**Twin-arm take-out robot for injection moulding machines**

**Who needs it**
- Contract moulders on machines of 100 to 350 t, working three shifts and changing moulds several times a day.
- Parts and runners now fall together and are sorted by hand. One arm should take the part, the other the runner.

**What it must do**
- Carry 5 kg on the product arm, tool included, and 0.5 kg on the runner arm.
- Reach 500 mm below the platen's top with both arms.
- Work 480 to 840 mm from the fixed platen's mould face with the product tool, and 160 to 360 mm with the runner arm.
- Carry both at least 1250 mm sideways from the mould's centre.
- Lay the part down turned by 90 degrees.
- Hold the mould open for 2 s at most.
- Recall every position after a mould change, without spanners.

**What it must fit**
- Fixed platen's top: six M16 holes, three at 140 mm sideways by two at 150 mm, centred on the mould, front row 35 mm behind the mould face.
- Mould opening: at most 150 mm taken by the product arm, up to the face that carries the tool.
- Room: 2.3 x 1.7 m in plan, 1.6 m above the platen. Mass: 250 kg at most.
- Moulders' tools: four M6 at 80 x 60 mm, two vacuum lines, one grip line, one sensor.
- Supply: single-phase 220 V, at most 2.4 kW; air at 5 bar.
- Machine signals to EUROMAP 67, without core pulls.

**Safety**
- It works inside the cell's fence. Robot and machine stop each other.
- After a stop or a power failure the arms must not sink, and the part stays held.

**Business**
- 200 a year, at a middle price. Moulders repair it themselves with catalogue parts.

# The design

## What the brief asks of the structure

The robot stands on a foot no larger than the platen's top, yet works almost a metre in front of it and more than a metre beside it. Twist and tipping therefore set the sizes, more than the 5 kg.

I allow 25 kg for the carriage, 25 kg for the crosswise beam, 27 kg for the loaded product arm with its carriage and 18.5 kg for the runner's. That is 96 kg travelling sideways. With both arms fully out, the moment about the traverse beam is 25 x 0.50 + 27 x 0.97 + 18.5 x 0.53 = 48 kg m, or 475 N m.

At the far end of the traverse, this load and the beam tip the foot with about 1.8 kN m. Pivoting on the foot's edge, the two farthest M16 bolts take about 2.1 kN each. The pull toward the mould adds about 0.9 kN to one of them: 3 kN in all, against a proof load of 91 kN for M16 in class 8.8.

## Layout

| Choice | Taken | Alternative | Why it loses |
|---|---|---|---|
| Axes | five servo axes | cylinders with set stops | stops must be moved by hand at each mould change |
| Arms | single-stage, 1075 mm profile | two-stage telescope | saves about 350 mm of height, but 1388 mm already fits under 1.6 m; needs a second rail and belt |
| Traverse beam | steel tube 200 x 100 x 8 | 100 x 100 x 8 | twists 2.8 times as much |
| Crosswise beam | steel tube 120 x 60 x 6 | the same in aluminium | sags three times as much under the arms |
| Turning the part | air cylinder between stops | sixth servo | only two positions are wanted |

A gusseted pedestal carries the traverse beam. A carriage on the beam holds the crosswise beam, on which both arm carriages share two rails.

## Beams that must not twist

Over the 1.2 m from column to far end, 475 N m twists the traverse tube by 0.0004 rad. That lowers the product arm by 0.4 mm, before counting the gusset's help. A 12 mm wall would add 31 kg and leave nothing in hand under the mass limit.

Two size 20 rails stand 144 mm apart, so the moment loads each with 475 / 0.144 = 3.3 kN, shared by two blocks. Their seats are milled 2 mm deep, which leaves 6 mm of wall for the M5 threads.

The crosswise tube stands on edge. The product arm at full reach bends it by less than 0.1 mm. It rests on two ears, faced after welding; two dowels set it square.

## Drives against what the axes need

| Axis | Needed | Available, rated / peak | Top speed |
|---|---|---|---|
| Traverse, 750 W, 5:1 | 96 kg x 5 m/s² = 480 N | 375 / 1126 N | 1.9 m/s |
| Each crosswise, 200 W, 5:1 | 27 kg x 5 m/s² = 135 N | 127 / 382 N | 1.5 m/s |
| Product vertical, 750 W, 3:1 | 14 kg x (9.8 + 15) - 80 = 267 N | 225 / 676 N | 3.2 m/s |
| Runner vertical, 400 W, 3:1 | 7.5 kg x (15 - 9.8) + 80 = 119 N, downward | 152 / 455 N | 2.5 m/s |

The 80 N is the lift of a 25 mm air cylinder beside each arm: 412 mm² at 0.2 MPa. It takes most of the standing load off the servo. The vertical motors sit on the carriages, so the arms need not lift them. Each has a spring brake, which for the product arm must hold 137 N x 30 mm / 3 = 1.4 N m without air.

All five servo axes use HTD 5M belts. On the traverse and the arms the belt lies still along its beam or profile, and two 60 mm idlers lead it round the pulley. That is the least diameter the belt takes on its back.

## Wrist and runner gripper

The 40 mm flip cylinder gives 616 N at 0.49 MPa. On the least lever of 24.7 mm that is 15 N m. A 5 kg tool centred 95 mm from the pivot needs 5 x 24.8 x 0.095 = 11.8 N m while the arm accelerates upward at 15 m/s². Adjustable stop bolts set both ends.

The gripper's 25 mm cylinder pulls a pin with 202 N through two slotted jaws. Each pad presses with about 101 x 15 / 30 = 50 N.

## Pieces and how they are made

At 200 robots a year, casting tools don't pay. I stay with laser-cut sheet, sawn stock, turning and milling; only the arm profile gets a die.

| Pieces | Material | Process | What it asks of the shape |
|---|---|---|---|
| Pedestal | S235 | laser, weld, stress relieve, face | 2 mm on the sole and 3 mm on the top to machine off |
| Beams | S235 tube | saw, mill, drill | rail seats and their threads in one set-up |
| Hood, caps, cabinet, covers | DC01, 1.5 and 2 mm | laser, bend or roll | pressed-in nuts where thin sheet takes screws |
| Carriage and arm plates, drive blocks, brackets | 6061-T6 | mill | holes and outlines open to the cutter |
| Arm profiles | 6063-T6 | extrude, saw, mill | hose space and screw ports in the section |
| Idler bushes, clevis, yoke | 11SMnPb30 | turn; mill the forks' slots | round, from bar |
| Flip shaft, link, jaws | C45 | turn and grind, or mill | gripping faces hardened |
| Stop blocks, strikers | S235 | saw, mill | plain blocks |

Servos, reducers, rails, belts, cylinders, valves, cable chains and switchgear are catalogue parts, so moulders can replace them.

## Cables, air and stopping

The cabinet hangs on the traverse beam. Ten servo cables, one 34-core signal cable and an 8 mm air hose run through the large chain to the hood, where valves and junction board sit. Two chains follow the arm carriages, and one loops over behind each arm. From there hoses run inside the profile.

A two-channel safety relay links the robot's stops with the machine's. The drive brakes the traverse in 1.9 / 5 = 0.38 s; torque goes off and the brakes close after 0.5 s. The area-free signal needs both arms up and the tool upright, or the carriage outside the machine.

## Assembly and service

Weld and face the pedestal, bolt on the beam, then add rails, carriage and drive. The crosswise beam goes onto its dowels, and then gets its rails, stops and drives. Each arm is built on the bench and slid up into its blocks; its idlers go in over the slack belt. Each arm's chains and cover come next, then the valves, the large chain and the cabinet; hood and end caps close the robot. Belts are tightened by jack screws, and the hood lifts off with its stop button still wired.

## Check against the brief

- **Payload:** the drives' peak forces and the wrist suffice for 5 kg, centred 50 mm off the tool plate, and 0.5 kg by calculation; to be tested. Three axes, the traverse and the product arm's two, exceed their rated force while accelerating, so the servos' mean load over a cycle has to be worked out.
- **Depth:** met. The tool's centre reaches 570 mm below the platen's top, the jaw tips 595 mm.
- **Working range:** met as drawn, each arm by itself: 431 to 940 mm and 138 to 408 mm; to be worked out again once the shock absorbers are chosen.
- **Sideways:** met, over 1400 mm from the mould's centre.
- **Turn by 90 degrees:** met: the crank needs 49.5 mm of the flip cylinder's 50 mm stroke.
- **Mould open for 2 s:** to be tested. Full strokes down and up take 0.94 s, 100 mm in and out 0.57 s, gripping 0.1 s: 1.6 s before settling.
- **Recalled positions:** met for all five servo axes, by absolute encoders; the wrist keeps its two stops.
- **Platen holes:** met: three by two 18 mm holes at 140 x 150 mm; the foot ends 10 mm behind the mould face.
- **Mould opening:** met, 128 mm from the flip cylinder's speed controllers to the tool face.
- **Room:** met: 2.01 x 1.47 m with the product arm fully out, 1.39 m high.
- **Mass:** 220 kg estimated; to be weighed.
- **Tools:** met: M6 pattern, two vacuum lines, grip line and sensor terminals, with two spare air passages.
- **Supply:** air met at 5 bar, since the wrist's 11.8 N m needs only 3.8 bar. The servos add up to 2.3 kW but don't all work at once; the 2.4 kW is to be tested.
- **EUROMAP 67 and mutual stops:** signals provided, with a socket for the fence door's switch, and the machine cable is bought with the EUROMAP 67 plug on its end; to be tested on a machine.
- **Stop or power failure:** missed if the compressor fails too. Brakes hold the arms, and check valves hold the wrist and the runner gripper; for how long is to be tested. The tool's grip and vacuum stay on only while there is air. That they do, and that the brakes hold, is to be tested too. A tank behind a non-return valve must feed them until the part is taken off; its size has to be worked out, it may need floor space, and for service it must be vented by hand.
- **Repair:** met for drives, guides, air and switchgear, which are catalogue parts; missed for jaws, plates and the two circuit boards, which come from us. The buyer has yet to say whether such spares will do; if not, catalogue parts must replace the jaws and boards, and the plates' drawings must come with the robot.
- **Three shifts:** not shown; the life of guides, belts, reducers and moving cables has to be worked out.
- **Price:** not costed.

Trade-offs I accept:
- The slim arm sways by about 1.4 mm at full depth under 5 m/s² crosswise, so it must settle before gripping.
- The arms share part of their way. With the tool at 480 mm, the runner gripper gets no farther out than 187 mm. If the buyer's moulds need more at once, which is still to be asked, the arm carriages must get narrower.
- The end buffers take a slow overrun only; from speed, the drives must brake. Shock absorbers must replace them and stop each axis from full speed if its drive fails, on the traverse 96 x 1.9² / 2 = 173 J plus the motor's push. They cost some spare stroke, of which the runner arm has only 160 - 138 = 22 mm toward the fixed platen. Their room there and at the traverse's home end, and whether the stop blocks' screws bear the blow, must still be checked.
- A stop vents the supply of wrist and gripper. With nothing to keep their air in, a heavy tool would sink to its lower stop, and the runner might drop. So each of their two valves carries a block of pilot-operated check valves, with a hand release for service. The blocks sit under the hood, because on the wrist they would eat into the 22 mm that the mould opening has left. The price is that a burst hose still lets the air out. After a stop in mid-swing, the tool can move on until the air on both sides of the piston balances. Both points stay open: how far it moves must be worked out, and the buyer hasn't yet said whether check valves must go onto the cylinders after all. The gripper's valve rests on grip, or the last air in the supply would open the jaws.
- With the arm up and the tool turned down, a tool deeper than 75 mm hangs below the platen's top. Inside the machine, the area-free signal therefore also waits for the wrist's reed switch to report the tool upright. Its plate's centre then stands 130 mm above the platen's top, and neither tool nor moulding may reach farther than that below it; whether this suits the buyer's parts is not yet answered. Both heights shrink by what the arm's upper shock absorber takes. The tool may turn only while the carriage is outside the machine: on the way, it would take the signal away and stop the closing mould.

To the buyer: the model that follows still lacks the shock absorbers and the tank. Both guard people or the held part, so the robot can't be released until they are built in and tested. The check valves and the area-free signal's wait for the upright tool are built in, but must be tested before release too.

design.py (build123d, millimetres) builds the pieces and their assembly, and ends with product, the parts list, where each made piece names the folder of its shop programs. Its other words: bodies: what moves as one, the first standing still; joins: how the copies of a body hold; joints: a tree, each at 0 in the pose drawn; stops: copies that meet at the end of a range; loops: pins that close a linkage; couples: gears, screws, belts and cables; cables: drawn only; order: each copy with the way it comes from, and how far; show: about six seconds of the product at work; stands: false if it is held, hung or bolted down; mounted: what a wall, door or bench holds; slings: cloth or cord fast to two bodies; edge: stands at a table's edge; yearly: how many are made in a year; spec: the ratings, loads, sizes and flows of such a product; drives: what moves each axis; tools: tool points with their payload. Part 1 of 5:

FILE: design.py
"""Twin-arm take-out robot for an injection moulding machine: five servo axes, a flip wrist and a runner gripper."""

import math
from collections import defaultdict, namedtuple
from contextlib import contextmanager
from functools import cache

from build123d import *


# x runs along the traverse toward the pedestal, y along the crosswise beam toward the mould, z up from the platen.
PX, NX, PY, NY, PZ, NZ = Vector(1, 0, 0), Vector(-1, 0, 0), Vector(0, 1, 0), Vector(0, -1, 0), Vector(0, 0, 1), Vector(0, 0, -1)
CUT = Mode.SUBTRACT

# Strokes
TRAVERSE_STROKE = 1500
RUNNER_IN, RUNNER_OUT, PRODUCT_OUT = 175, 95, 265  # in: toward the root, out: toward the tip
PRODUCT_STROKE, RUNNER_STROKE = 700, 760

# Sheet
SKIN, SHEET, POST_T, HANGER_T = 1.5, 2, 4, 6
CHAMFER, RELIEF = 0.4, 2  # lead-in of turned ends and bores; width of a thread's relief

# Pedestal
FOOT_SKIM, FLANGE_SKIM = 2, 3  # they are faced by so much once the pedestal is welded and stress relieved
FOOT_L, FOOT_W, FOOT_T = 350, 200, 16 - FOOT_SKIM
FOOT_HOLE, FOOT_PITCH = 18, (140, 150)  # for six M16 bolts into the platen
FOOT_DOWEL = 8  # four holes between them hold the pedestal on the mill, and take dowels on site
COLUMN_L, COLUMN_W, COLUMN_T = 336, 100, 6
GUSSET_TIP, GUSSET_TIP_H, GUSSET_ROOT, GUSSET_R = -1000, 9, 113, 50
FLANGE_X, FLANGE_W, FLANGE_T = (-1010, 185), 170, 15 - FLANGE_SKIM
FLANGE_BOLTS, FLANGE_BOLT_Y = range(-950, 151, 220), 68

# Traverse beam
BEAM_X, BEAM_W, BEAM_H, BEAM_WALL, BEAM_R = (-1600, 300), 200, 100, 8, 12
BEAM_Z, BEAM_SKIM = 339, 1  # the tube is straightened to 0.5, and its underside is faced
BEAM_SOLE = BEAM_Z + BEAM_SKIM
BEAM_TOP = BEAM_Z + BEAM_H
BEAM_SIDE = -BEAM_W / 2
COLUMN_H = BEAM_SOLE - FLANGE_T - FOOT_T
TRAVERSE_SEAT, CROSS_SEAT, SEAT_W = 2, 1, 20.2  # depths and width of the milled rail seats
STRIP_Z, STRIP_H, STRIP_W, STRIP_SCREW_Z = 390, 47, 20, 404
RELEASE_STRIP, MOULD_STRIP = (-1370, -800), (-23, 130)
STRIP_DIP, OUTER_TRACK = 17, 26  # the mould strip ducks under the release switch's track and comes up farther out
STRIP_SCREWS = {"Release strip": (-1346, -824), "Mould strip": (41, 106)}
BEAM_DRAINS = (-1400, -900, -400, 100)  # under the belt: they drain the washing bath and hold the beam on the mill
SPARE_TAPS = (-1506, -1474, -1442, -415, 196)
TRAY_X, TRAY_Y, TRAY_Z, TRAY_H, TRAY_TAPER = (-1550, -725), (-190, BEAM_SIDE - HANGER_T), 311, 25, 65
HANGERS, HANGER_W, HANGER_TOP, HANGER_SCREW_Z = (-1502, -830), 22, 377, 368

Cap = namedtuple("Cap", "height width nose lean r_top r_foot top_leg foot_leg seam")
CAP_PLAY, CROSS_CAP_PLAY = 1.5, 1  # for the coats and the tube's tolerance: beside each cheek that laps, and under the leg that has no screws
FREE_CAP = Cap(BEAM_TOP - BEAM_SOLE + CAP_PLAY, BEAM_W + 2 * CAP_PLAY, 57, 27, 20, 12, 6, 40, (10, 13, 44))  # seam: how far the cheek laps the beam at top, middle and foot
HOME_CAP = Cap(FREE_CAP.height, FREE_CAP.width, 22, 10, 12, 12, 7, 30, (21, 22, 31))

# Profile rails and blocks, square type, sizes 20 and 15
Guide = namedtuple("Guide", "width height waist screw hole head sink top gap block_w block_l steel_l pitch_l pitch_w depth grams_m grams")
GUIDE_20 = Guide(20, 17.5, 14.6, 5, 6, 9.5, 8.5, 30, 4.6, 44, 77.5, 50.5, 36, 32, 6, 2210, 300)
GUIDE_15 = Guide(15, 15, 11, 4, 4.5, 7.5, 5.3, 28, 4.3, 34, 61.4, 39.4, 26, 26, 5, 1450, 180)
RAIL_PITCH = 60
Rail = namedtuple("Rail", "guide length first count")
TRAVERSE_RAIL, CROSS_RAIL, ARM_RAIL = Rail(GUIDE_20, 1820, 10, 31), Rail(GUIDE_20, 876, 18, 15), Rail(GUIDE_15, 1020, 30, 17)
TRAVERSE_RAIL_X, TRAVERSE_RAIL_Y, TRAVERSE_BLOCKS = -1548, 72, (30, 200)

# Servo drives in two sizes: motor flange, planetary reducer, HTD pulley and belt
Size = namedtuple("Size", "flange motor_pilot motor_pcd motor_screw motor_shaft motor_shaft_l gear_l pilot pcd screw shaft shaft_l key pitch teeth belt land back tooth groove hub rim")
LARGE = Size(80, 70, 90, 6, 19, 35, 90, 60, 70, 6, 20, 40, 6, 5, 38, 30, 0.57, 1.7, 2.1, 3.2, 40, 66)
SMALL = Size(60, 50, 70, 5, 14, 30, 70, 40, 52, 5, 14, 35, 5, 5, 30, 20, 0.57, 1.7, 2.1, 3.2, 30, 52)
Servo = namedtuple("Servo", "size watts torque brake length grams ratio")
SERVOS = {
    "Traverse": Servo(LARGE, 750, 2.39, False, 97, 2200, 5),
    "Crosswise": Servo(SMALL, 200, 0.64, False, 70, 800, 5),
    "Product": Servo(LARGE, 750, 2.39, True, 144, 2800, 3),
    "Runner": Servo(SMALL, 400, 1.27, True, 126, 1700, 3),
}
SERVO_RPM, OVERLOAD, GEAR_EFFICIENCY = 3000, 3, 0.95
CLAMP_WALL, CLAMP_SCREW_Z, CLAMP_SEAT = 11, 15, 4.5  # the slit hub at a reducer's input
SERVO_FLANGE_T, PULLEY_HUB_L, PULLEY_RIM_T = 8, 9, 1.5
MOUNT_T = 10  # the wall that carries a reducer
Idler = namedtuple("Idler", "name w bearing stack screw screw_l bush_l flange shoulder lip spacer")
IDLER, RETURN = Idler("Idler", 34, "6001", 26, 8, 50, 9, 28, 17, 24, 16), Idler("Return", 26, "6000", 23, 6, 45, 11, 24, 15, 22, 14)
IDLER_D = 60  # the least roller that a steel-corded HTD 5M belt takes on its back
OPEN_OFFSET, ENDLESS_OFFSET = (MOUNT_T + kind.bush_l + kind.w / 2 for kind in (IDLER, RETURN))  # from a reducer's face to its belt's middle
IDLER_WASHER_T, BUSH_NECK = 3, 2
BUSH_SHORT, BUSH_PLAY = 0.3, 0.01  # a journal is shorter than the bearings' stack, so that the screw clamps their inner rings
BUSH_BORE_PLAY, SPACER_PLAY = 0.4, 0.2
TRAVERSE_SPREAD = 39  # from the traverse pulley's axis to each idler's, along the beam
BELT_SQUEEZE = 0.3
BEARINGS = {"6000": (10, 26, 8), "6001": (12, 28, 8)}
BEARING_GRIP, PIN_GRIP = 0.01, 0.02  # an M7 seat is so much under its outer ring, and a hole under the pin that is pressed in
ANCHOR_GRIP, ANCHOR_TAIL, FIXED_TAIL, ANCHOR_W, ANCHOR_T, ANCHOR_COVER_T = 40, 24, 12, 48, 10, 5
COVER_LIP, COVER_PLAY, COVERS = 1, 0.2, {LARGE: "Anchor cover", SMALL: "Narrow anchor cover"}
ANCHOR_SCREWS, COVER_SCREW_Y, ANCHOR_SLOT_Y, SLOT_L = (-8, -32), 19.5, 8, 16  # a slot gives more than one pitch of travel
SET_SLIP, JACK_TRAVEL = 3, 7  # screws stand off a slot's middle, so that travel is left
CLAMP_W, CLAMP_SCREW_Y = 44, 17.5
JACK_L, JACK_W, JACK_H, JACK_SCREW_Y = 12, 34, 12, 11
TRAVERSE_BELT_X, TRAVERSE_BELT_L = -1542, 1790
BUFFER_D, BUFFER_L, BUFFER_STUD = 20, 20, 10
Stop = namedtuple("Stop", "name height buffer_z sink wall")
STOP_POST_T, STOP_POST_H = 12, 48  # the upright of the block at the free end
TALL_STOP, LOW_STOP = Stop("Stop block", 16, 27, 0, STOP_POST_T), Stop("Low stop block", 24, 14, 8.5, None)
STOP_L, STOP_W, STOP_R, STOP_SCREWS, STOP_Y = 50, 24, 3, (-23, -40), -37  # two M8 screws stand in line behind the buffer
STRIKER_L, STRIKER_H, STRIKER_PITCH = 30, 26, 16  # a striker meets a buffer's whole face
HOME_STRIKE_X, RUNNER_STRIKES = 220, (-32, 98)

# Traverse carriage, under the hood
DECK_X, DECK_Y, DECK_T, DECK_TAB = (-15, 249), (-120, 150), 16, (85, -188)
DECK_Z = BEAM_TOP - TRAVERSE_SEAT + GUIDE_20.top
DECK_TOP = DECK_Z + DECK_T
DRIVE_X, DRIVE_Z, DRIVE_PLATE_W, DRIVE_PLATE_T = 73, 660, 110, 20
DRIVE_PLATE_Y = MOUNT_T - OPEN_OFFSET  # its face toward the belt
WINDOW_L, WINDOW_W = 144, 42
CLEAT_L, CLEAT_W, CLEAT_H, CLEAT_SCREW_Z, CLEAT_PIN_X = 110, 24, 30, 16, 32
HOOD_BAR_L, HOOD_BAR_W, HOOD_BAR_T = 125, 20, 12
SWITCH_L, SWITCH_W, SWITCH_H = 25, 22, 28
ZONE_SWITCHES = {"mould zone": (72, BEAM_SIDE - OUTER_TRACK - SWITCH_W / 2), "release zone": (184, DECK_Y[0] + SWITCH_W / 2)}  # each on a track of its own
VALVES_AT, VALVES_L, VALVES_W, VALVE_YS, VALVE_OUTLETS = (27, 95), 104, 66, range(-35, 36, 14), (-20, -6)
CHECKED_VALVES, CHECK_H = (0, 2), 20  # flip and gripper: a check block under their outlets keeps the air in when the supply is vented
DUMP_L, DUMP_W = 20, 24

# Hood
HOOD_X, HOOD_Y, HOOD_Z, HOOD_R, HOOD_BACK_R = (-17, 282), (-230, 160), (478, 757), 120, 4.5
HOOD_SLOT_YS, HOOD_SLOT_L, HOOD_SLOT_W, HOOD_SLOT_TOP, HOOD_SLOT_PITCH, HOOD_SLOT_ROWS = (8.5, 97), 65, 4, 584, 14.6, 7
HOOD_NOTCH_Y, HOOD_NOTCH_TOP = (-194, -104), 524
HOOD_GATE = (142, 640)  # opening for the crosswise beam, belts and cables
CABLE_CLAMP_Y, CABLE_CLAMP_H, CABLE_RISE = 138, 36, 22  # on the crosswise beam, just inside the gate
HOOD_BAR_X, HOOD_FAR_BARS, HOOD_SCREW_Z = 50, (80, 125), DECK_TOP + HOOD_BAR_T / 2
STOP_BUTTON_AT = (75, 650)

# Crosswise beam
CROSS_X, CROSS_Y, CROSS_W, CROSS_H, CROSS_WALL, CROSS_R = 167, (-65, 1070), 60, 120, 6, 8
EAR_PROUD, EAR_SKIM = 1, 2  # the beam stands on its ears, which are faced after welding
CROSS_FOOT = DECK_TOP + EAR_PROUD
CROSS_BACK, CROSS_Z, CROSS_TOP = CROSS_X + CROSS_W, CROSS_FOOT + CROSS_H / 2, CROSS_FOOT + CROSS_H
CROSS_CAP = Cap(CROSS_H + CROSS_CAP_PLAY, CROSS_W, 66, 28, 20, 12, 30, 8, (0, 0, 0))
CROSS_RAIL_Y, CROSS_RAIL_Z = 192, 40
CROSS_SEAT_X = CROSS_RAIL_Y - CROSS_Y[0]  # the rail seats begin here, counted from the root
EAR_Y, EAR_W, EAR_T, EAR_SCREWS, EAR_DOWEL = (-60, 140), 22, 15, (10, 100, 190), 30
EAR_REACH = 13  # from the beam's wall to the holes: the screws' heads clear a 5 mm fillet weld
END_T, END_TAB_X, TIP_STOP_Z, TIP_STOP_D, TIP_STOP_REACH, TIP_STOP_TAIL = 8, 120, 549, 14, 33, 12
MOTOR_PLATE_T, MOTOR_PLATE_STEP = 12, (-128, 510)
CrossDrive = namedtuple("CrossDrive", "y z span")  # drive pulley's place and the distance to the return pulley
PRODUCT_CROSS, RUNNER_CROSS = CrossDrive(-103, 582, 1125), CrossDrive(-178, 506, 775)
CROSS_BELT_X = CROSS_BACK + ENDLESS_OFFSET
TENSION_L, TENSION_SLOT = (-46, 26), (-32, 9)
SHELF_Y, SHELF_X, SHELF_Z, SHELF_H = (300, 660), 360, 543, 30

# Arm carriages; their y counts from the arm's face toward the tip
PLATE_T = 12
PLATE_X = CROSS_X + CROSS_SEAT - GUIDE_20.top - PLATE_T
PLATE_BACK = PLATE_X + PLATE_T
PLATE_Y, PLATE_Z = (-52, 98), (334, 660)
CROSS_BLOCKS, ARM_BLOCKS = (-25, 57), (400, CROSS_Z)
LIFT_Z, LIFT_BLOCK_T, LIFT_BLOCK_Y = 440, 22, 34
Arm = namedtuple("Arm", "name y stroke pulley_y reach half screws foot_y cross lane loop_y fixed_y")
PRODUCT = Arm("Product", 700, PRODUCT_STROKE, 92, 138, 76, ((110, 50), (42, 34)), (-34, 66), PRODUCT_CROSS, 340, 462, 610)
RUNNER = Arm("Runner", 435, RUNNER_STROKE, 88, 124, 70, ((98, 40), (41, 26)), (-32, 30), RUNNER_CROSS, 303, 410, 470)
ARMS_NEAREST = RUNNER.reach + BUFFER_L - PLATE_Y[0]  # the buffer between the plates leaves room for the runner servo's cables
PRODUCT_IN = PRODUCT.y - RUNNER.y + RUNNER_IN - ARMS_NEAREST
BAR_L, BAR_W, BAR_T, BAR_Y = 147, 50, 10, -23
BUMP_T, BUMP_W, BUMP_H, BUMP_BUFFER, BUMP_SCREW = 22, 34, 50, 10, 24
BALANCE_X, BALANCE_Y, BALANCE_Z, BALANCE_D, BALANCE_ROD, BALANCE_NOSE = 58, -22, (448, 1298), 27, 10, 22
BALANCE_CAP_D, BALANCE_PITCH, STEADY_BORE = 30, 1.25, 33  # ISO 6432, bore 25: the end caps pass through the steady bracket, and a slit bush then fills it
BRACKET_W, NOSE_BRACKET_T, STEADY_T, STEADY_Z, STEADY_GRIP = 37, 16, 24, 626, 0.8
COVER_W, COVER_Z, COVER_WINDOW = 42, (428, 652), (16, 46, 475)
ARM_SWITCH_T, FLAG_D, FLAG_H, FLAG_GAP = 10, 8, 18, 2
FLAG_AT = (PLATE_X - BUMP_T - ARM_SWITCH_T - FLAG_GAP - FLAG_D / 2, -4 - BUMP_BUFFER)
REGULATOR_X, TIES = 108, (692, 835, 955, 1100, 1218)
POST_Y, POST_Z, POST_X, POST_CHEEK = (45, 103), (636, 660, 860), 229, (34, 20, 690)
EAR_LOW, CHAIN_EAR_Y = 695, (52, 112)
HOLDER_Y, HOLDER_Z, HOLDER_T, EJECTOR_Y, EJECTOR_D = (68, 185), (607, 632), 24, (112, 248), 28
VACUUM_SWITCHES = (90, 112)  # along the ejector, one for each circuit

# Arms
ARM_L, ARM_W, ARM_Z = 60, 30, (303, 1378)
ARM_BACK = PLATE_X - GUIDE_15.top
ARM_FRONT, ARM_X = ARM_BACK - ARM_L, ARM_BACK - ARM_L / 2
ARM_WALLS, ARM_WEB, ARM_PORT, ARM_BOSS = (6, 5), 3, 12, 11
ARM_PAD = 10  # the wall behind the belt's anchors gives their screws two diameters of thread
ARM_RAIL_Z, ARM_BELT_X, ARM_BELT_Z, ARM_BELT_L = 356, PLATE_X - LIFT_BLOCK_T + MOUNT_T - OPEN_OFFSET, ARM_Z[0] + 1 + FIXED_TAIL, 1030
ARM_SLOTS, ARM_SLOT_X, ARM_SLOT = (405, 1025), 49, (10, 70)  # the hoses' ways in and out
ARM_FOOT_X, RUNNER_FOOT_X, ARM_FOOT_T, ARM_CAP_T, ARM_CAP_EAR = (26, 126), (ARM_FRONT, 126), 12, 10, (124, 48)
VENT_X = ARM_FRONT - 4  # the chain that hangs from the slotted bracket passes clear of idlers and pulley when the arm is down
VENT_W, VENT_Z, VENT_SLANT, VENT_LEG, VENT_SLOTS = 50, (1069, 1235), 35, 24, (1222, 12.3, 7)

# Cable chains: outside width and height, link pitch, bend radius, lengths of the two runs
Chain = namedtuple("Chain", "w h pitch r upper lower flip")
CHAIN_WALL, CHAIN_TONGUE, CHAIN_SCREW = 1.5, 30, 18
TRAVERSE_CHAIN, TRAVERSE_LOOP = Chain(62, 38, 30, 85, 783, 30, True), (-793, -155)
SPLICE_LINK, SPLICE_T = 3, 1  # the link of the traverse chain's bend that carries a joint plate
ARM_CHAIN, ARM_LOOP = Chain(25, 21, 22, 86, 68, 439, False), ((VENT_X + SHEET + POST_X) / 2, 66.5, 1214)
CROSS_CHAIN_W, CROSS_CHAIN_H, CROSS_CHAIN_R, CROSS_CHAIN_END = 32, 25, 93, 76

# Wrist
FLIP_E, FLIP_LEN, FLIP_HOLES, FLIP_ROD, FLIP_STROKE = 54.5, 95, 38, 12, 50  # ISO 21287, bore 40
FLIP_PORTS = (12, FLIP_LEN - 22)
PIVOT_Y, PIVOT_Z, CRANK, LINK_L, LINK_W, LINK_T, WRIST_PIN = 40, 120, 35, 32, 14, 8, 6  # the crank uses the whole stroke, and so both cushions
CHEEK_W, CHEEK_T, CHEEK_GAP, CHEEK_SCREW_Y, CHEEK_HEEL = 48, 10, 62, 15, 32
FLIP_BLOCK_W, FLIP_FACE, FLIP_TOP, FLIP_FOOT, FLIP_FORK, FLIP_SHAFT_D, FLIP_SHAFT_L = 60, 35, 25, 33, -12, 12.01, 78
STOP_BOLT_ARM, STOP_BOLT_HEAD, STOP_BOLT_L = 25, 3.5, 16
BUSH_WALL, PIN_PLAY = 1, 0.04  # of the bronze bushes in link and jaws
TOOL_W, TOOL_H, TOOL_T, TOOL_EAR, TOOL_RECESS, TOOL_RISE = 100, 80, 10, 20, 4, 10
BANK_T, BANK_W, BANK_H, BANK_Z, BANK_PITCH = 14, 20, 96, 228, 14
TERMINALS_L, TERMINALS_W, TERMINALS_H = 56, 18, 13
Fork = namedtuple("Fork", "d length stud stud_l pin pin_at slot_l")
CLEVIS, YOKE, FORK_SLOT = Fork(16, 19.5, 8, 12, WRIST_PIN, 12.5, 15), Fork(16, 21.5, 6, 10, 5, 16, 16.5), 8.2

# Runner gripper
GRIP_E, GRIP_LEN, GRIP_HOLES, GRIP_ROD, GRIP_SHOULDER, GRIP_STROKE = 39.5, 49, 26, 10, 6, 10  # ISO 21287, bore 25
GRIP_PORTS = (7, GRIP_LEN - 7)
GRIP_AT, HANGER_SCREWS = (90, -12), ((-14, 0), (22, 16), (22, 34))  # it hangs flush with the foot's edge toward the fixed platen
HANGER_PLATE_T, GRIP_BODY_L, GRIP_BODY_W, GRIP_BODY_H, GRIP_SLOT_H = 10, 46, 40, 37, 23
JAW_PIVOT, JAW_L, JAW_T, JAW_PIN, JAW_SWITCH_AT = 15, 40, 8, 4, (-21.5, 6)
PAD_W, PAD_TOP, VEE_DEPTH, VEES, TOOTH_DEPTH, TEETH = 24, -17, 2, (-37.5, -32.5, -27.5), 1.5, range(-8, 9, 4)  # vees lie along the sprue, teeth across it
JAW_SWING = 2 * math.degrees(math.atan(GRIP_STROKE / 2 / JAW_PIVOT))

# Cabinet; inside it, places count from its lower left rear corner
CABINET_AT, CABINET_L, CABINET_D, CABINET_H, CABINET_R = Vector(-660, BEAM_SIDE, 88), 488, 150, 287, 28
CABINET_BACK_H, CABINET_LIP, CABINET_FLANGE, CABINET_FLANGE_Z = 304, 17, 18, (21, 250)
PORTS, PORT_D, PORT_SCREWS = ((-41, 252), (-100, 252)), 38, 32
FAN_AT, FAN, FAN_T, FAN_HOLES, FILTER, FILTER_T = (-65, 162), 80, 25, 71.5, 92, 9
FUSE_AT, ROCKER_AT, ROCKER_CUT = (-61, 23), (-110, 28), (22, 28.5)
GLANDS, DOOR_SOCKET_AT = ((-76, 228), (-112, 222), (-82, 190)), (-115, 185)  # braking resistor, mains, machine cable; the fence door's switch
BACKPLATE_X, BACKPLATE_Z, BACKPLATE_GAP = (40, 476), (12, 260), 6
RELAY_BOARD, JUNCTION_BOARD, BOARD_T, BOARD_EDGE, BOARD_GAP = (140, 110), (110, 70), 1.6, 5, 8
RELAY_AT, JUNCTION_AT = (388, 104), (85, 550)
RELAY_SOCKETS = {"carriage": (-33, 46), "controller": (28, 46), "machine": (62, 8), "door": (48, -47), "pendant": (-62, 8), "safety relay": (-6, -46), "supply": (17, -47),
                 "contactor": (-48, -47), "STO": (-28, -47)}
JUNCTION_SOCKETS = {"cabinet": (41, 0), "product arm-up": (27, 24), "runner arm-up": (15, 24), "vacuum": (1, 24), "product hand": (-15, 24), "runner hand": (-32, 24),
                    "release zone": (-39, -24), "mould zone": (-27, -24), "stop": (-9, -24), "valves": (18, -24)}
DIN_RAIL_L, DIN_RAIL_AT, SERVO_DRIVE_AT, RESISTOR_AT = 190, (165, 58), (182, 186), (380, 120)
SERVO_DRIVE, PLUG_H = (240, 140, 85), 8  # a flat unit, which leaves 45 mm before the lid for its cables
MOTOR_PLUGS = [(x, 35) for x in range(-70, 111, 20)]  # on the servo drive's front: power and encoder of each axis
DRIVE_PLUGS = {"mains": (-95, -35), "STO": (-20, -35), "24 V": (20, -35), "bus": (60, -35), "resistor": (95, -35)}
PLATE_EARTH, CABINET_EARTH, LID_EARTH = (262, 100), (323, 272), (35, 200)
FRL_AT, FRL_BRACKET_W = Vector(82, -148, 351), 60

# ISO metric screws: pitch, clearance hole, counterbore, head diameter and key of ISO 4762, head of ISO 7380
Thread = namedtuple("Thread", "pitch clear sink head key button dome")
THREADS = {3: Thread(0.5, 3.4, 6.5, 5.5, 2.5, 5.7, 1.65), 4: Thread(0.7, 4.5, 8, 7, 3, 7.6, 2.2), 5: Thread(0.8, 5.5, 9.5, 8.5, 4, 9.5, 2.75),
           6: Thread(1, 6.6, 11, 10, 5, 10.5, 3.3), 8: Thread(1.25, 9, 15, 13, 6, 14, 4.4)}
CLINCH_NUTS, CLINCH_SHANK = {3: (4.2, 6.3, 1.5), 4: (5.4, 7.9, 2)}, 1.4  # hole, outside diameter and height
G_EIGHTH, G_QUARTER = (9.73, 0.907), (13.16, 1.337)  # ISO 228 air ports


# ---------------------------------------------------------------- features

def outline(points):
    """A face through the points; a third number rounds that corner."""
    spots, corners, edges = [Vector(p[0], p[1]) for p in points], [], []
    for k, (p, v) in enumerate(zip(points, spots)):
        if len(p) > 2 and p[2]:
            r, a, b = p[2], (spots[k - 1] - v).normalized(), (spots[(k + 1) % len(spots)] - v).normalized()
            half = math.radians(a.get_angle(b)) / 2
            corners.append((v + a * (r / math.tan(half)), v + (a + b).normalized() * (r / math.sin(half) - r), v + b * (r / math.tan(half))))
        else:
            corners.append((v, None, v))
    for (start, middle, end), following in zip(corners, corners[1:] + corners[:1]):
        if middle is not None:
            edges.append(Edge.make_three_point_arc(start, middle, end))
        if (following[0] - end).length > 1e-6:
            edges.append(Edge.make_line(end, following[0]))
    return Face(Wire(edges))


def strip(points, t):
    """The section of a bent sheet that lies to the left of the points; a third number is a bend's inner radius (else t)."""
    spots, near, far = [Vector(p[0], p[1]) for p in points], [], []
    legs = [(b - a).normalized() for a, b in zip(spots, spots[1:])]
    for k, (p, v) in enumerate(zip(points, spots)):
        before, after = legs[max(k - 1, 0)], legs[min(k, len(legs) - 1)]
        r, turn = p[2] if len(p) > 2 else t, before.cross(after).Z
        radii = (0, 0) if abs(turn) < 1e-9 else (r + t, r) if turn > 0 else (r, r + t)
        other = v + PZ.cross(before + after) * (t / (1 + before.dot(after)))
        near.append((v.X, v.Y, radii[0]))
        far.append((other.X, other.Y, radii[1]))
    return outline(near + far[::-1])


def rect(x0, x1, y0, y1, r=0):
    return outline([(x0, y0, r), (x1, y0, r), (x1, y1, r), (x0, y1, r)])


def prism(section, start, end, plane=Plane.XY, mode=Mode.ADD):
    """Extrudes a section from start to end along the plane's normal."""
    extrude(plane.offset(start) * section, end - start, dir=plane.z_dir, mode=mode)


def block(x0, x1, y0, y1, z0, z1, r=0, mode=Mode.ADD):
    prism(rect(x0, x1, y0, y1, r), z0, z1, mode=mode)


def boss(d, start, way, length, mode=Mode.ADD):
    add(Solid.make_cylinder(d / 2, length, Plane(start, z_dir=way)), mode=mode)


def disc(d, z0, z1, mode=Mode.ADD):
    boss(d, (0, 0, z0), PZ, z1 - z0, mode)


def hexagon(across, z0, z1, mode=Mode.ADD):
    prism(outline(ring_of(across / math.cos(math.pi / 6), 6, 0)), z0, z1, mode=mode)


def turned(points):
    """Revolves a half section of (radius, z) about z."""
    revolve(Plane.XZ * outline(points), Axis.Z)


def ring_of(pcd, count=4, first=45):
    return [(pcd / 2 * math.cos(a), pcd / 2 * math.sin(a)) for a in (math.radians(first + 360 * k / count) for k in range(count))]


def grid(dx, dy):
    return [(sx * dx / 2, sy * dy / 2) for sx in (-1, 1) for sy in (-1, 1)]


def drill(piece):
    """Cuts the holes that the fastenings below give this piece. Threads stand at their major diameter."""
    tools = [Solid.make_cylinder(h.d / 2, h.depth, Plane(h.at, z_dir=h.way)) for h in HOLES[piece]]
    tools += [Solid.make_cylinder((h.d - h.pitch) / 2, h.beyond, Plane(Vector(h.at) + Vector(h.way) * h.depth, z_dir=h.way)) for h in HOLES[piece] if h.beyond]
    if tools:
        add(tools, mode=CUT)


def pulley_radius(size):
    """Over the teeth."""
    return size.pitch * size.teeth / (2 * math.pi) - size.land


def idler_spread(size):
    """Of an arm's idlers, whose belt runs square to the arm."""
    return pulley_radius(size) + size.back + IDLER_D / 2


def idler_rise(size):
    """An idler's axis over the face that the belt's anchors stand on."""
    return ANCHOR_T + size.back + IDLER_D / 2


def cross_chain(arm):
    return Chain(CROSS_CHAIN_W, CROSS_CHAIN_H, ARM_CHAIN.pitch, CROSS_CHAIN_R, arm.y + CROSS_CHAIN_END - arm.loop_y, arm.fixed_y - arm.loop_y, True)


CROSS_LOOP_Z = SHELF_Z + SHEET + CROSS_CHAIN_H / 2 + CROSS_CHAIN_R
CHAIN_EAR_Z = CROSS_LOOP_Z + CROSS_CHAIN_R - CROSS_CHAIN_H / 2


# ---------------------------------------------------------------- pedestal and traverse beam

@cache
def make_foot_plate():
    with BuildPart() as part:
        with BuildSketch():
            RectangleRounded(FOOT_L, FOOT_W, 5)
            with GridLocations(*FOOT_PITCH, 3, 2):
                Circle(FOOT_HOLE / 2, mode=CUT)
        extrude(amount=FOOT_T)
        drill("Foot plate")
    return part.part


GUSSET = [(GUSSET_TIP, COLUMN_H - GUSSET_TIP_H), (-COLUMN_L / 2, GUSSET_ROOT, GUSSET_R), (-COLUMN_L / 2, 0)]


@cache
def make_pedestal_side():
    with BuildPart() as part:
        with BuildSketch():
            add(outline([*GUSSET, (COLUMN_L / 2, 0), (COLUMN_L / 2, COLUMN_H), (GUSSET_TIP, COLUMN_H)]))
        extrude(amount=COLUMN_T)
    return part.part


@cache
def make_pedestal_belly():
    with BuildPart() as part:
        with BuildSketch():
            add(strip(GUSSET, COLUMN_T))
        extrude(amount=COLUMN_W / 2 - COLUMN_T, both=True)
    return part.part


@cache
def make_pedestal_back():
    with BuildPart() as part:
        with BuildSketch():
            Rectangle(COLUMN_W - 2 * COLUMN_T, COLUMN_H, align=(Align.CENTER, Align.MIN))
            with Locations((0, 20)):
                Circle(4, mode=CUT)  # vents the weldment
        extrude(amount=COLUMN_T)
    return part.part


@cache
def make_pedestal_flange():
    with BuildPart() as part:
        with BuildSketch():
            RectangleRounded(FLANGE_X[1] - FLANGE_X[0], FLANGE_W, 8)
        extrude(amount=FLANGE_T)
        drill("Pedestal flange")
    return part.part


@cache
def make_traverse_beam():
    length = BEAM_X[1] - BEAM_X[0]
    with BuildPart() as part:
        with BuildSketch(Plane.YZ):
            RectangleRounded(BEAM_W, BEAM_H, BEAM_R)
            RectangleRounded(BEAM_W - 2 * BEAM_WALL, BEAM_H - 2 * BEAM_WALL, BEAM_R - BEAM_WALL, mode=CUT)
        extrude(amount=length)
        with BuildSketch(Plane.XY.offset(BEAM_H / 2)):  # rail seats
            with Locations((length / 2, -TRAVERSE_RAIL_Y), (length / 2, TRAVERSE_RAIL_Y)):
                Rectangle(length, SEAT_W)
        extrude(amount=-TRAVERSE_SEAT, mode=CUT)
        block(0, length, -BEAM_W / 2, BEAM_W / 2, -BEAM_H / 2, BEAM_SKIM - BEAM_H / 2, mode=CUT)  # the sole
        drill("Traverse beam")
    return part.part


def cap_nose(cap, grow=0):
    return [(cap.nose, cap.height + SKIN, cap.r_top + grow), (cap.nose - cap.lean, -SKIN, cap.r_foot + grow)]


def cap_band(piece, cap):
    """Wraps round a beam's end, which lies at x = 0."""
    with BuildPart() as part:
        with BuildSketch():
            add(strip([(-cap.foot_leg, -SKIN), *cap_nose(cap)[::-1], (-cap.top_leg, cap.height + SKIN)], SKIN))
        extrude(amount=cap.width / 2, both=True)
        drill(piece)
    return part.part


def cap_cheek(cap):
    top, middle, foot = cap.seam
    with BuildPart() as part:
        with BuildSketch():
            add(outline([(-top, cap.height + SKIN), *cap_nose(cap, SKIN), (-top, -SKIN)]))
            if foot:
                with BuildLine():
                    Polyline((-top, cap.height + SKIN), (1 - top, cap.height / 2), (1 - top, -SKIN), (-foot, -SKIN))
                    ThreePointArc((-foot, -SKIN), (-middle, cap.height * 0.55), (-top, cap.height + SKIN))
                make_face()
        extrude(amount=SKIN)
    return part.part


@cache
def make_free_cap_band():
    return cap_band("Free cap band", FREE_CAP)


@cache
def make_free_cap_cheek():
    return cap_cheek(FREE_CAP)


@cache
def make_home_cap_band():
    return cap_band("Home cap band", HOME_CAP)


@cache
def make_home_cap_cheek():
    return cap_cheek(HOME_CAP)


@cache
def make_cross_cap_band():
    return cap_band("Cross cap band", CROSS_CAP)


@cache
def make_cross_cap_cheek():
    return cap_cheek(CROSS_CAP)


def zone_strip(piece, span, section):
    """An angle that a proximity switch of the carriage reads."""
    with BuildPart() as part:
        with BuildSketch(Plane.YZ):
            add(strip(section, SHEET))
        extrude(amount=span[1] - span[0])
        drill(piece)
    return part.part


@cache
def make_release_strip():
    return zone_strip("Release strip", RELEASE_STRIP, [(0, 0), (0, STRIP_H), (-STRIP_W, STRIP_H)])


@cache
def make_mould_strip():
    low = STRIP_H - STRIP_DIP
    return zone_strip("Mould strip", MOULD_STRIP, [(0, 0), (0, low), (-OUTER_TRACK, low), (-OUTER_TRACK, STRIP_H), (-OUTER_TRACK - SWITCH_W, STRIP_H)])


@cache
def make_chain_tray():
    length, width, low = TRAY_X[1] - TRAY_X[0], TRAY_Y[1] - TRAY_Y[0], 13
    with BuildPart() as part:
        with BuildSketch(Plane.YZ):
            add(strip([(0, TRAY_H), (0, 0), (width, 0), (width, TRAY_H)], SHEET))
        extrude(amount=length)
        with BuildSketch(Plane.XZ):  # the walls fall toward both ends
            add(outline([(0, low), (TRAY_TAPER, TRAY_H), (0, TRAY_H)]))
            add(outline([(length, low), (length, TRAY_H), (length - TRAY_TAPER, TRAY_H)]))
        extrude(amount=-width, mode=CUT)
        drill("Chain tray")
    return part.part


@cache
def make_tray_hanger():
    with BuildPart() as part:
        with BuildSketch():
            add(rect(-HANGER_W / 2, HANGER_W / 2, 0, HANGER_TOP - TRAY_Z - 4, 1.5))
        extrude(amount=HANGER_T)
        drill("Tray hanger")
    return part.part


def stop_block(piece, length, height):
    """It faces +x."""
    with BuildPart() as part:
        with BuildSketch():
            add(rect(-length, 0, -STOP_W / 2, STOP_W / 2, STOP_R))
        extrude(amount=height)
        drill(piece)
    return part.part


@cache
def make_stop_block():
    """Its upright faces +x, and the long heel keeps it from tipping."""
    heel, back = TALL_STOP.height, -STOP_POST_T
    with BuildPart() as part:
        with BuildSketch(Plane.XZ):
            add(outline([(0, 0), (0, STOP_POST_H, STOP_R), (back, STOP_POST_H, STOP_R), (back, heel, 4.5), (-STOP_L, heel, 1), (-STOP_L, 0)]))
        extrude(amount=STOP_W / 2, both=True)
        drill(TALL_STOP.name)
    return part.part


@cache
def make_low_stop_block():
    return stop_block(LOW_STOP.name, STOP_L, LOW_STOP.height)


@cache
def make_striker():
    return stop_block("Striker", STRIKER_L, STRIKER_H)


@cache
def make_filter_bracket():
    reach = BEAM_SIDE - FRL_AT.Y
    with BuildPart() as part:
        with BuildSketch(Plane.YZ):
            add(strip([(-reach - 29, 0), (0, 0), (0, 26)], SHEET))
        extrude(amount=FRL_BRACKET_W / 2, both=True)
        boss(42.5, (0, -reach, 0), PZ, SHEET, CUT)  # for the regulator's M42 neck
        drill("Filter bracket")
    return part.part


# ---------------------------------------------------------------- belt fittings

def tooth_grooves(size, start, length):
    """Cuts a belt's teeth into the top of an anchor or clamp."""
    with BuildSketch(Plane.XY.offset(ANCHOR_T)) as grooves:
        with Locations(*[(start - size.pitch * (k + 0.5), 0) for k in range(math.ceil(length / size.pitch))]):
            SlotCenterToCenter(size.belt - 1, size.groove, rotation=90)
    extrude(grooves.sketch, -size.tooth - 0.1, mode=CUT)


@cache
def make_belt_anchor():
    """The belt ends at x = 0; the slotted tail lets a jack screw draw it tight."""
    with BuildPart() as part:
        with BuildSketch():
            add(rect(-ANCHOR_GRIP - 1, ANCHOR_TAIL, -ANCHOR_W / 2, ANCHOR_W / 2, 2))
            with Locations((ANCHOR_TAIL / 2, -ANCHOR_SLOT_Y), (ANCHOR_TAIL / 2, ANCHOR_SLOT_Y)):
                SlotOverall(SLOT_L, THREADS[5].clear, mode=CUT)
        extrude(amount=ANCHOR_T)
        tooth_grooves(LARGE, 0, ANCHOR_GRIP)
        drill("Belt anchor")
    return part.part


@cache
def make_fixed_anchor():
    """Takes the belt's other end."""
    with BuildPart() as part:
        with BuildSketch():
            add(rect(-ANCHOR_GRIP - 1, FIXED_TAIL, -ANCHOR_W / 2, ANCHOR_W / 2, 2))
        extrude(amount=ANCHOR_T)
        tooth_grooves(LARGE, 0, ANCHOR_GRIP)
        drill("Fixed anchor")
    return part.part


def anchor_cover(size):
    """Its channel keeps the belt in line."""
    half = (size.belt + COVER_PLAY) / 2
    with BuildPart() as part:
        with BuildSketch(Plane.XY.offset(-COVER_LIP)):
            add(rect(-ANCHOR_GRIP, 0, -ANCHOR_W / 2, ANCHOR_W / 2, 3))
        extrude(amount=ANCHOR_COVER_T + COVER_LIP)
        block(-ANCHOR_GRIP, 0, -half, half, -COVER_LIP, 0, mode=CUT)
        drill(COVERS[size])
    return part.part


@cache
def make_anchor_cover():
    return anchor_cover(LARGE)


@cache
def make_narrow_anchor_cover():
    return anchor_cover(SMALL)


@cache
def make_belt_clamp():
    with BuildPart() as part:
        with BuildSketch():
            RectangleRounded(BAR_W + 2, CLAMP_W, 2)
        extrude(amount=ANCHOR_T)
        tooth_grooves(SMALL, BAR_W / 2, BAR_W)
        drill("Belt clamp")
    return part.part


@cache
def make_jack_block():
    with BuildPart() as part:
        with BuildSketch():
            add(rect(0, JACK_L, -JACK_W / 2, JACK_W / 2, 1))
        extrude(amount=JACK_H)
        drill("Jack block")
    return part.part


@cache
def make_tension_plate():
    with BuildPart() as part:
        with BuildSketch():
            add(rect(*TENSION_L, -JACK_W / 2, JACK_W / 2, 3))
            with Locations((TENSION_SLOT[0], -TENSION_SLOT[1]), TENSION_SLOT):
                SlotOverall(SLOT_L, THREADS[5].clear, mode=CUT)
        extrude(amount=MOUNT_T)
        drill("Tension plate")
    return part.part


@cache
def make_idler_roller():
    _, seat, width = BEARINGS[IDLER.bearing]
    r, s, lip, c = IDLER_D / 2, (seat - BEARING_GRIP) / 2, IDLER.lip / 2, CHAMFER
    with BuildPart() as part:
        turned([(s + c, 0), (r - c, 0), (r, c), (r, IDLER.w - c), (r - c, IDLER.w), (s + c, IDLER.w), (s, IDLER.w - c),
                (s, IDLER.stack - width), (lip, IDLER.stack - width), (lip, width), (s, width), (s, c)])
    return part.part


def idler_bush(kind):
    """Its wide foot keeps the screw from being bent by the belt."""
    bore, r, f, c = (kind.screw + BUSH_BORE_PLAY) / 2, (BEARINGS[kind.bearing][0] - BUSH_PLAY) / 2, kind.flange / 2, CHAMFER
    neck, seat, top = kind.bush_l - BUSH_NECK, kind.bush_l, kind.bush_l + kind.stack - BUSH_SHORT
    with BuildPart() as part:
        turned([(bore, 0), (f - c, 0), (f, c), (f, neck - c), (f - c, neck), (kind.shoulder / 2, neck), (kind.shoulder / 2, seat), (r, seat), (r, top - c), (r - c, top), (bore, top)])
    return part.part


def idler_spacer(kind):
    journal, _, width = BEARINGS[kind.bearing]
    length, bore, r, c = kind.stack - 2 * width, (journal + SPACER_PLAY) / 2, kind.spacer / 2, CHAMFER
    with BuildPart() as part:
        turned([(bore, 0), (r - c, 0), (r, c), (r, length - c), (r - c, length), (bore, length)])
    return part.part


@cache
def make_idler_bush():
    return idler_bush(IDLER)


@cache
def make_idler_spacer():
    return idler_spacer(IDLER)


@cache
def make_return_bush():
    return idler_bush(RETURN)


@cache
def make_return_spacer():
    return idler_spacer(RETURN)


# ---------------------------------------------------------------- traverse carriage and hood

@cache
def make_carriage_plate():
    (x0, x1), (y0, y1), (tab_x, tab_y) = DECK_X, DECK_Y, DECK_TAB
    half = [(DRIVE_PLATE_W / 2 + 3, DRIVE_PLATE_Y - DRIVE_PLATE_T - 2, 4), (DRIVE_PLATE_W / 2 + 3, -WINDOW_W / 2, 4), (WINDOW_L / 2, -WINDOW_W / 2, 4), (WINDOW_L / 2, WINDOW_W / 2, 4)]
    with BuildPart() as part:
        with BuildSketch():
            add(outline([(x0, tab_y, 4), (tab_x, tab_y, 8), (tab_x, y0, 10), (x1, y0, 4), (x1, y1, 4), (x0, y1, 4)]))
            add(outline([(DRIVE_X + way * x, y, r) for way in (1, -1) for x, y, r in half[::way]]), mode=CUT)  # the idlers and their plate dip through it
        extrude(amount=DECK_T)
        drill("Carriage plate")
    return part.part


@cache
def make_traverse_motor_plate():
    """The reducer's axis is the origin, and the belt runs below z = 0; the plate is thick so that the belt's pull tilts the pulley by 0.1 degree only."""
    low, half = BEAM_TOP + idler_rise(LARGE) - DRIVE_Z - 16, DRIVE_PLATE_W / 2
    with BuildPart() as part:
        with BuildSketch():
            add(outline([(-half, low, 6), (half, low, 6), (half, 48, 30), (-half, 48, 30)]))
            Circle(LARGE.pilot / 2, mode=CUT)
        extrude(amount=DRIVE_PLATE_T)
        disc(LARGE.flange + 2, MOUNT_T, DRIVE_PLATE_T, CUT)
        drill("Traverse motor plate")
    return part.part


@cache
def make_motor_cleat():
    with BuildPart() as part:
        Box(CLEAT_L, CLEAT_W, CLEAT_H, align=(Align.CENTER, Align.MAX, Align.MIN))
        drill("Motor cleat")
    return part.part


@cache
def make_hood_bar():
    with BuildPart() as part:
        Box(HOOD_BAR_L, HOOD_BAR_W, HOOD_BAR_T, align=(Align.MIN, Align.CENTER, Align.MIN))
        drill("Hood bar")
    return part.part


HOOD_L, HOOD_W, HOOD_H = (b - a for a, b in (HOOD_X, HOOD_Y, HOOD_Z))


@cache
def make_hood_wrap():
    with BuildPart() as part:
        with BuildSketch(Plane.XZ):
            add(strip([(HOOD_L, 0), (HOOD_L, HOOD_H, HOOD_BACK_R - SKIN), (0, HOOD_H, HOOD_R - SKIN), (0, 0)], SKIN))
        extrude(amount=-HOOD_W)
        with BuildSketch(Plane.YZ):
            with Locations(*[(y - HOOD_Y[0], HOOD_SLOT_TOP - HOOD_Z[0] - k * HOOD_SLOT_PITCH) for y in HOOD_SLOT_YS for k in range(HOOD_SLOT_ROWS)]):
                SlotOverall(HOOD_SLOT_L, HOOD_SLOT_W)
            add(rect(HOOD_NOTCH_Y[0] - HOOD_Y[0], HOOD_NOTCH_Y[1] - HOOD_Y[0], -5, HOOD_NOTCH_TOP - HOOD_Z[0], 2))  # the chain's way in
        extrude(amount=SKIN, mode=CUT)
    return part.part


def hood_side(foot):
    return outline([(SKIN, 0), *foot, (HOOD_L - SKIN, HOOD_H - SKIN, HOOD_BACK_R - SKIN), (SKIN, HOOD_H - SKIN, HOOD_R - SKIN)])


@cache
def make_hood_near_side():
    with BuildPart() as part:
        with BuildSketch():
            add(hood_side([(HOOD_L - SKIN, 0)]))
        extrude(amount=SKIN)
        drill("Hood near side")
    return part.part


@cache
def make_hood_far_side():
    x, z = HOOD_GATE[0] - HOOD_X[0], HOOD_GATE[1] - HOOD_Z[0]
    with BuildPart() as part:
        with BuildSketch():
            add(hood_side([(x, 0, 3), (x, z, 8), (HOOD_L - SKIN, z)]))
            with Locations((STOP_BUTTON_AT[0] - HOOD_X[0], STOP_BUTTON_AT[1] - HOOD_Z[0])):
                Circle(22.5 / 2, mode=CUT)  # IEC 60947 22 mm button
        extrude(amount=SKIN)
        drill("Hood far side")
    return part.part


# ---------------------------------------------------------------- crosswise beam

@cache
def make_crosswise_beam():
    """Along x from its root, rail face up."""
    length = CROSS_Y[1] - CROSS_Y[0]
    with BuildPart() as part:
        with BuildSketch(Plane.YZ):
            RectangleRounded(CROSS_H, CROSS_W, CROSS_R)
            RectangleRounded(CROSS_H - 2 * CROSS_WALL, CROSS_W - 2 * CROSS_WALL, CROSS_R - CROSS_WALL, mode=CUT)
        extrude(amount=length)
        with BuildSketch(Plane.XY.offset(CROSS_W / 2)):  # rail seats
            with Locations((length, -CROSS_RAIL_Z), (length, CROSS_RAIL_Z)):
                SlotCenterToCenter(2 * (length - CROSS_SEAT_X), SEAT_W)
        extrude(amount=-CROSS_SEAT, mode=CUT)
        drill("Crosswise beam")
    return part.part


@cache
def make_beam_ear():
    with BuildPart() as part:
        Box(EAR_Y[1] - EAR_Y[0], EAR_W, EAR_T, align=Align.MIN)
        drill("Beam ear")
    return part.part


@cache
def make_beam_end_plate():
    tab, z = END_TAB_X - CROSS_X, TIP_STOP_Z - CROSS_FOOT
    with BuildPart() as part:
        with BuildSketch():
            add(outline([(0, 0, 2), (CROSS_W, 0, 2), (CROSS_W, CROSS_H, 2), (0, CROSS_H, 2), (0, z + 12, 2), (tab, z + 12, 6), (tab, z - 12, 6), (0, z - 12, 2)]))
        extrude(amount=END_T)
        drill("Beam end plate")
    return part.part


@cache
def make_crosswise_motor_plate():
    """Carries both crosswise reducers behind the beam's root."""
    (step_y, step_z), edge, low, top = MOTOR_PLATE_STEP, HOOD_Y[0] + SKIN, HOOD_Z[0] - 2 - CROSS_Z, 72
    with BuildPart() as part:
        with BuildSketch():
            add(outline([(edge, low, 3), (step_y, low, 4), (step_y, step_z - CROSS_Z, 8), (10, step_z - CROSS_Z, 4), (10, top - 16, 4), (-60, top, 10),
                         (-140, top, 10), (edge, -4, 10)]))
            with Locations(*[(d.y, d.z - CROSS_Z) for d in (PRODUCT_CROSS, RUNNER_CROSS)]):
                Circle(SMALL.pilot / 2, mode=CUT)
        extrude(amount=MOTOR_PLATE_T)
        drill("Crosswise motor plate")
    return part.part


@cache
def make_chain_shelf():
    with BuildPart() as part:
        with BuildSketch(Plane.XZ):
            add(strip([(0, SHELF_H), (0, 0), (SHELF_X - CROSS_BACK, 0), (SHELF_X - CROSS_BACK, 18)], SHEET))
        extrude(amount=SHELF_Y[0] - SHELF_Y[1])
        with BuildSketch():  # the runner's cables come up through it
            with Locations((RUNNER.lane - CROSS_BACK, RUNNER.fixed_y + 65 - SHELF_Y[0])):
                RectangleRounded(CROSS_CHAIN_W + 4, 54, 5)
        extrude(amount=SHEET, mode=CUT)
        drill("Chain shelf")
    return part.part


# ---------------------------------------------------------------- arm carriages

def arm_plate(arm):
    """x is the robot's y from the arm's face, y its z from the crosswise axis."""
    (y0, y1), (z0, z1), size = PLATE_Y, PLATE_Z, SERVOS[arm.name].size
    notch = CROSS_Y[1] - TIP_STOP_REACH - PRODUCT_OUT - PRODUCT.y
    strike = [(y1, TIP_STOP_Z - 12, 2), (notch, TIP_STOP_Z - 12, 3), (notch, TIP_STOP_Z + 12, 3), (y1, TIP_STOP_Z + 12, 2)] if arm is PRODUCT else []
    shoulder = 476 if arm is PRODUCT else CROSS_Z + 16  # the runner's edge meets the product carriage's buffer
    edge = [(y0, z0, 4), (0, z0, 6), (22, 372, 10), (arm.reach - 28, 372, 10), (arm.reach, 400, 10), (arm.reach, shoulder, 10), (y1, shoulder + arm.reach - y1, 10),
            *strike, (y1, z1, 3), (y0, z1, 3)]
    with BuildPart() as part:
        with BuildSketch():
            add(outline([(y, z - CROSS_Z, r) for y, z, r in edge]))
            with Locations((arm.pulley_y, LIFT_Z - CROSS_Z)):
                Circle(size.flange / 2 + 1, mode=CUT)  # the reducer passes through
        extrude(amount=PLATE_T)
        drill(f"{arm.name} plate")
    return part.part


@cache
def make_product_plate():
    return arm_plate(PRODUCT)


@cache
def make_runner_plate():
    return arm_plate(RUNNER)


def drive_block(arm):
    """Holds the vertical axis's reducer and idlers; the arm passes on its +x side."""
    size, near, far, h, c = SERVOS[arm.name].size, arm.pulley_y - LIFT_BLOCK_Y, arm.pulley_y - arm.reach, arm.half, 36
    with BuildPart() as part:
        with BuildSketch():
            add(outline([(near, -h, 4), (near, h, 4), (far + c, h, 8), (far, h - c, 8), (far, c - h, 8), (far + c, -h, 8)]))
            Circle(size.pilot / 2, mode=CUT)
        extrude(amount=LIFT_BLOCK_T)
        disc(size.flange + 2, 0, LIFT_BLOCK_T - MOUNT_T, CUT)
        drill(f"{arm.name} drive block")
    return part.part


@cache
def make_product_drive_block():
    return drive_block(PRODUCT)


@cache
def make_runner_drive_block():
    return drive_block(RUNNER)

@cache
def make_belt_bar():
    with BuildPart() as part:
        Box(BAR_L, BAR_W, BAR_T, align=(Align.MIN, Align.CENTER, Align.MIN))
        drill("Belt bar")
    return part.part


@cache
def make_buffer_block():
    with BuildPart() as part:
        with BuildSketch():
            add(rect(0, BUMP_W, -BUMP_H, 0, 2))
        extrude(amount=BUMP_T)
        drill("Buffer block")
    return part.part


def cylinder_bracket(piece, thickness, bore):
    front = ARM_FRONT + SKIN - BALANCE_X
    with BuildPart() as part:
        with BuildSketch():
            add(outline([(front, -BRACKET_W / 2, 3), (PLATE_X - BALANCE_X, -BRACKET_W / 2), (PLATE_X - BALANCE_X, BRACKET_W / 2), (front, BRACKET_W / 2, 3)]))
            Circle(bore / 2, mode=CUT)
        extrude(amount=thickness)
        drill(piece)
    return part.part


@cache
def make_nose_bracket():
    return cylinder_bracket("Nose bracket", NOSE_BRACKET_T, BALANCE_NOSE + 0.4)


@cache
def make_steady_bracket():
    return cylinder_bracket("Steady bracket", STEADY_T, STEADY_BORE)


@cache
def make_carriage_cover():
    width, length, z = COVER_WINDOW
    with BuildPart() as part:
        with BuildSketch():
            add(strip([(0, COVER_W - 2), (0, 0), (PLATE_X - ARM_FRONT - 0.5, 0)], SKIN))
        extrude(amount=COVER_Z[1] - COVER_Z[0])
        for plane, along, way in ((Plane.YZ, COVER_W + BALANCE_Y + 2, 1), (Plane.XZ, BALANCE_X - ARM_FRONT, -1)):  # windows to the cylinder's nose
            with BuildSketch(plane):
                with Locations((along, z - COVER_Z[0])):
                    SlotOverall(length, width, rotation=90)
            extrude(amount=way * SKIN, mode=CUT)
        drill("Carriage cover")
    return part.part


@cache
def make_chain_post():
    """Reaches over the crosswise beam and holds the fixed end of an arm's chain."""
    (low, shelf, top), (wide, narrow, start), web, t = POST_Z, POST_CHEEK, POST_X - PLATE_BACK, POST_T
    width, rise, height = POST_Y[1] - POST_Y[0], shelf - low + t, top - low
    with BuildPart() as part:
        with BuildSketch(Plane.XZ):
            add(strip([(t, 0), (t, rise - t), (web + t, rise - t), (web + t, height)], t))
        extrude(amount=-width)
        block(web - 1, web + t + 1, -1, 2 * t, start - low, height + 1, mode=CUT)
        block(web - 1, web + t + 1, -1, 3 * t, start - low - t, start - low, mode=CUT)  # bend relief
        with BuildSketch(Plane.XY.offset(start - low)):  # the tapered cheek
            add(strip([(web + t - wide, 0), (web + t, 0), (web + t, 3 * t)], t))
        extrude(amount=top - start)
        with BuildSketch(Plane.XZ):
            add(outline([(web + t - wide, start - low + 50), (web + t - narrow, height), (web + t - wide, height)]))
        extrude(amount=-t, mode=CUT)
        drill("Chain post")
    return part.part


def chain_ear(arm):
    with BuildPart() as part:
        with BuildSketch(Plane.XZ):
            add(strip([(arm.lane + CROSS_CHAIN_W / 2 - POST_X - POST_T, 0), (0, 0), (0, EAR_LOW - CHAIN_EAR_Z)], SHEET))
        extrude(amount=CHAIN_EAR_Y[0] - CHAIN_EAR_Y[1])
        drill(f"{arm.name} chain ear")
    return part.part


@cache
def make_product_chain_ear():
    return chain_ear(PRODUCT)


@cache
def make_runner_chain_ear():
    return chain_ear(RUNNER)


@cache
def make_ejector_holder():
    with BuildPart() as part:
        Box(HOLDER_T, HOLDER_Y[1] - HOLDER_Y[0], HOLDER_Z[1] - HOLDER_Z[0], align=Align.MIN)
        drill("Ejector holder")
    return part.part


# ---------------------------------------------------------------- arms

@cache
def arm_section():
    """The extrusion: three hollows, two screw ports, and two grooves on the face toward the root."""
    with BuildSketch() as hollow:
        Rectangle(ARM_L - 2 * ARM_WALLS[0], ARM_W - 2 * ARM_WALLS[1])
        with GridLocations(2 * ARM_PORT, 1, 2, 1):
            Rectangle(ARM_WEB, ARM_W, mode=CUT)
            Circle(ARM_BOSS / 2, mode=CUT)
        add(rect(-ARM_PORT, ARM_L / 2, ARM_W / 2 - ARM_PAD, ARM_W / 2), mode=CUT)
        fillet(hollow.vertices(), 1)
    with BuildSketch() as section:
        RectangleRounded(ARM_L, ARM_W, 1.5)
        add(hollow.sketch, mode=CUT)
        with GridLocations(2 * ARM_PORT, 1, 2, 1):
            Circle(2.5, mode=CUT)
        with Locations((-18, -ARM_W / 2), (18, -ARM_W / 2)):
            Circle(1.5, mode=CUT)
    return section.sketch


@cache
def make_arm_profile():
    with BuildPart() as part:
        extrude(arm_section(), ARM_Z[1] - ARM_Z[0])
        with BuildSketch(Plane.XZ.offset(-ARM_W / 2)):
            with Locations(*[(ARM_SLOT_X - ARM_X, z - ARM_Z[0]) for z in ARM_SLOTS]):
                SlotOverall(ARM_SLOT[1], ARM_SLOT[0], rotation=90)
        extrude(amount=ARM_WALLS[1] + 1, mode=CUT)
        drill("Arm profile")
    return part.part


@cache
def make_arm_foot():
    (x0, x1), (y0, y1) = [x - ARM_X for x in ARM_FOOT_X], [y - ARM_W / 2 for y in PRODUCT.foot_y]
    with BuildPart() as part:
        with BuildSketch():
            add(outline([(x0, y0 + 20, 6), (x0 + 18, y0, 6), (x1, y0, 4), (x1, y1 - 14, 6), (x1 - 14, y1, 6), (x0, y1, 4)]))
        extrude(amount=ARM_FOOT_T)
        drill("Arm foot")
    return part.part


@cache
def make_runner_foot():
    """It is slim in the way that the mould opens."""
    with BuildPart() as part:
        with BuildSketch():
            add(rect(*[x - ARM_X for x in RUNNER_FOOT_X], *[y - ARM_W / 2 for y in RUNNER.foot_y], 3))
        extrude(amount=ARM_FOOT_T)
        drill("Runner foot")
    return part.part


@cache
def make_arm_cap():
    """Its ear carries the belt's jack screw and lands on the buffer."""
    x, y, a, b = ARM_CAP_EAR[0] - ARM_X, ARM_CAP_EAR[1] - ARM_W / 2, ARM_L / 2, ARM_W / 2
    with BuildPart() as part:
        with BuildSketch():
            add(outline([(-a, -b, 1.5), (a, -b, 1.5), (a, b - 4, 6), (x, b + 2, 4), (x, y, 4), (-6, y, 4), (-a, b, 1.5)]))
        extrude(amount=ARM_CAP_T)
        drill("Arm cap")
    return part.part


@cache
def make_slotted_bracket():
    """Holds the moving end of an arm's chain."""
    height, (first, pitch, count) = VENT_Z[1] - VENT_Z[0], VENT_SLOTS
    with BuildPart() as part:
        with BuildSketch():
            add(strip([(0, VENT_W), (0, 0), (VENT_LEG, 0)], SHEET))
        extrude(amount=height)
        with BuildSketch(Plane.YZ):
            add(outline([(10, 0), (VENT_W, 0), (VENT_W, VENT_SLANT)]))
            with Locations(*[(28, first - VENT_Z[0] - k * pitch) for k in range(count)]):
                SlotOverall(32, 4, rotation=-25)
        extrude(amount=SHEET, mode=CUT)
        drill("Slotted bracket")
    return part.part


# ---------------------------------------------------------------- wrist and gripper

def wrist_cheek(piece, back):
    """Its heel, which carries a stop bolt, lies toward back along x."""
    _, seat, width = BEARINGS["6001"]
    height, half = ARM_Z[0] - ARM_FOOT_T - PIVOT_Z, CHEEK_W / 2
    edge = [(-half, height, 0), (-half, -half, 4), (CHEEK_HEEL, -half, 2), (CHEEK_HEEL, 0, 8), (half, 14, 8), (half, height, 0)]
    with BuildPart() as part:
        with BuildSketch():
            add(outline([(back * x, y, r) for x, y, r in edge[::back]]))
            Circle(11, mode=CUT)
        extrude(amount=CHEEK_T)
        disc(seat - BEARING_GRIP, CHEEK_T - width, CHEEK_T, CUT)
        drill(piece)
    return part.part


@cache
def make_left_wrist_cheek():
    return wrist_cheek("Left wrist cheek", -1)
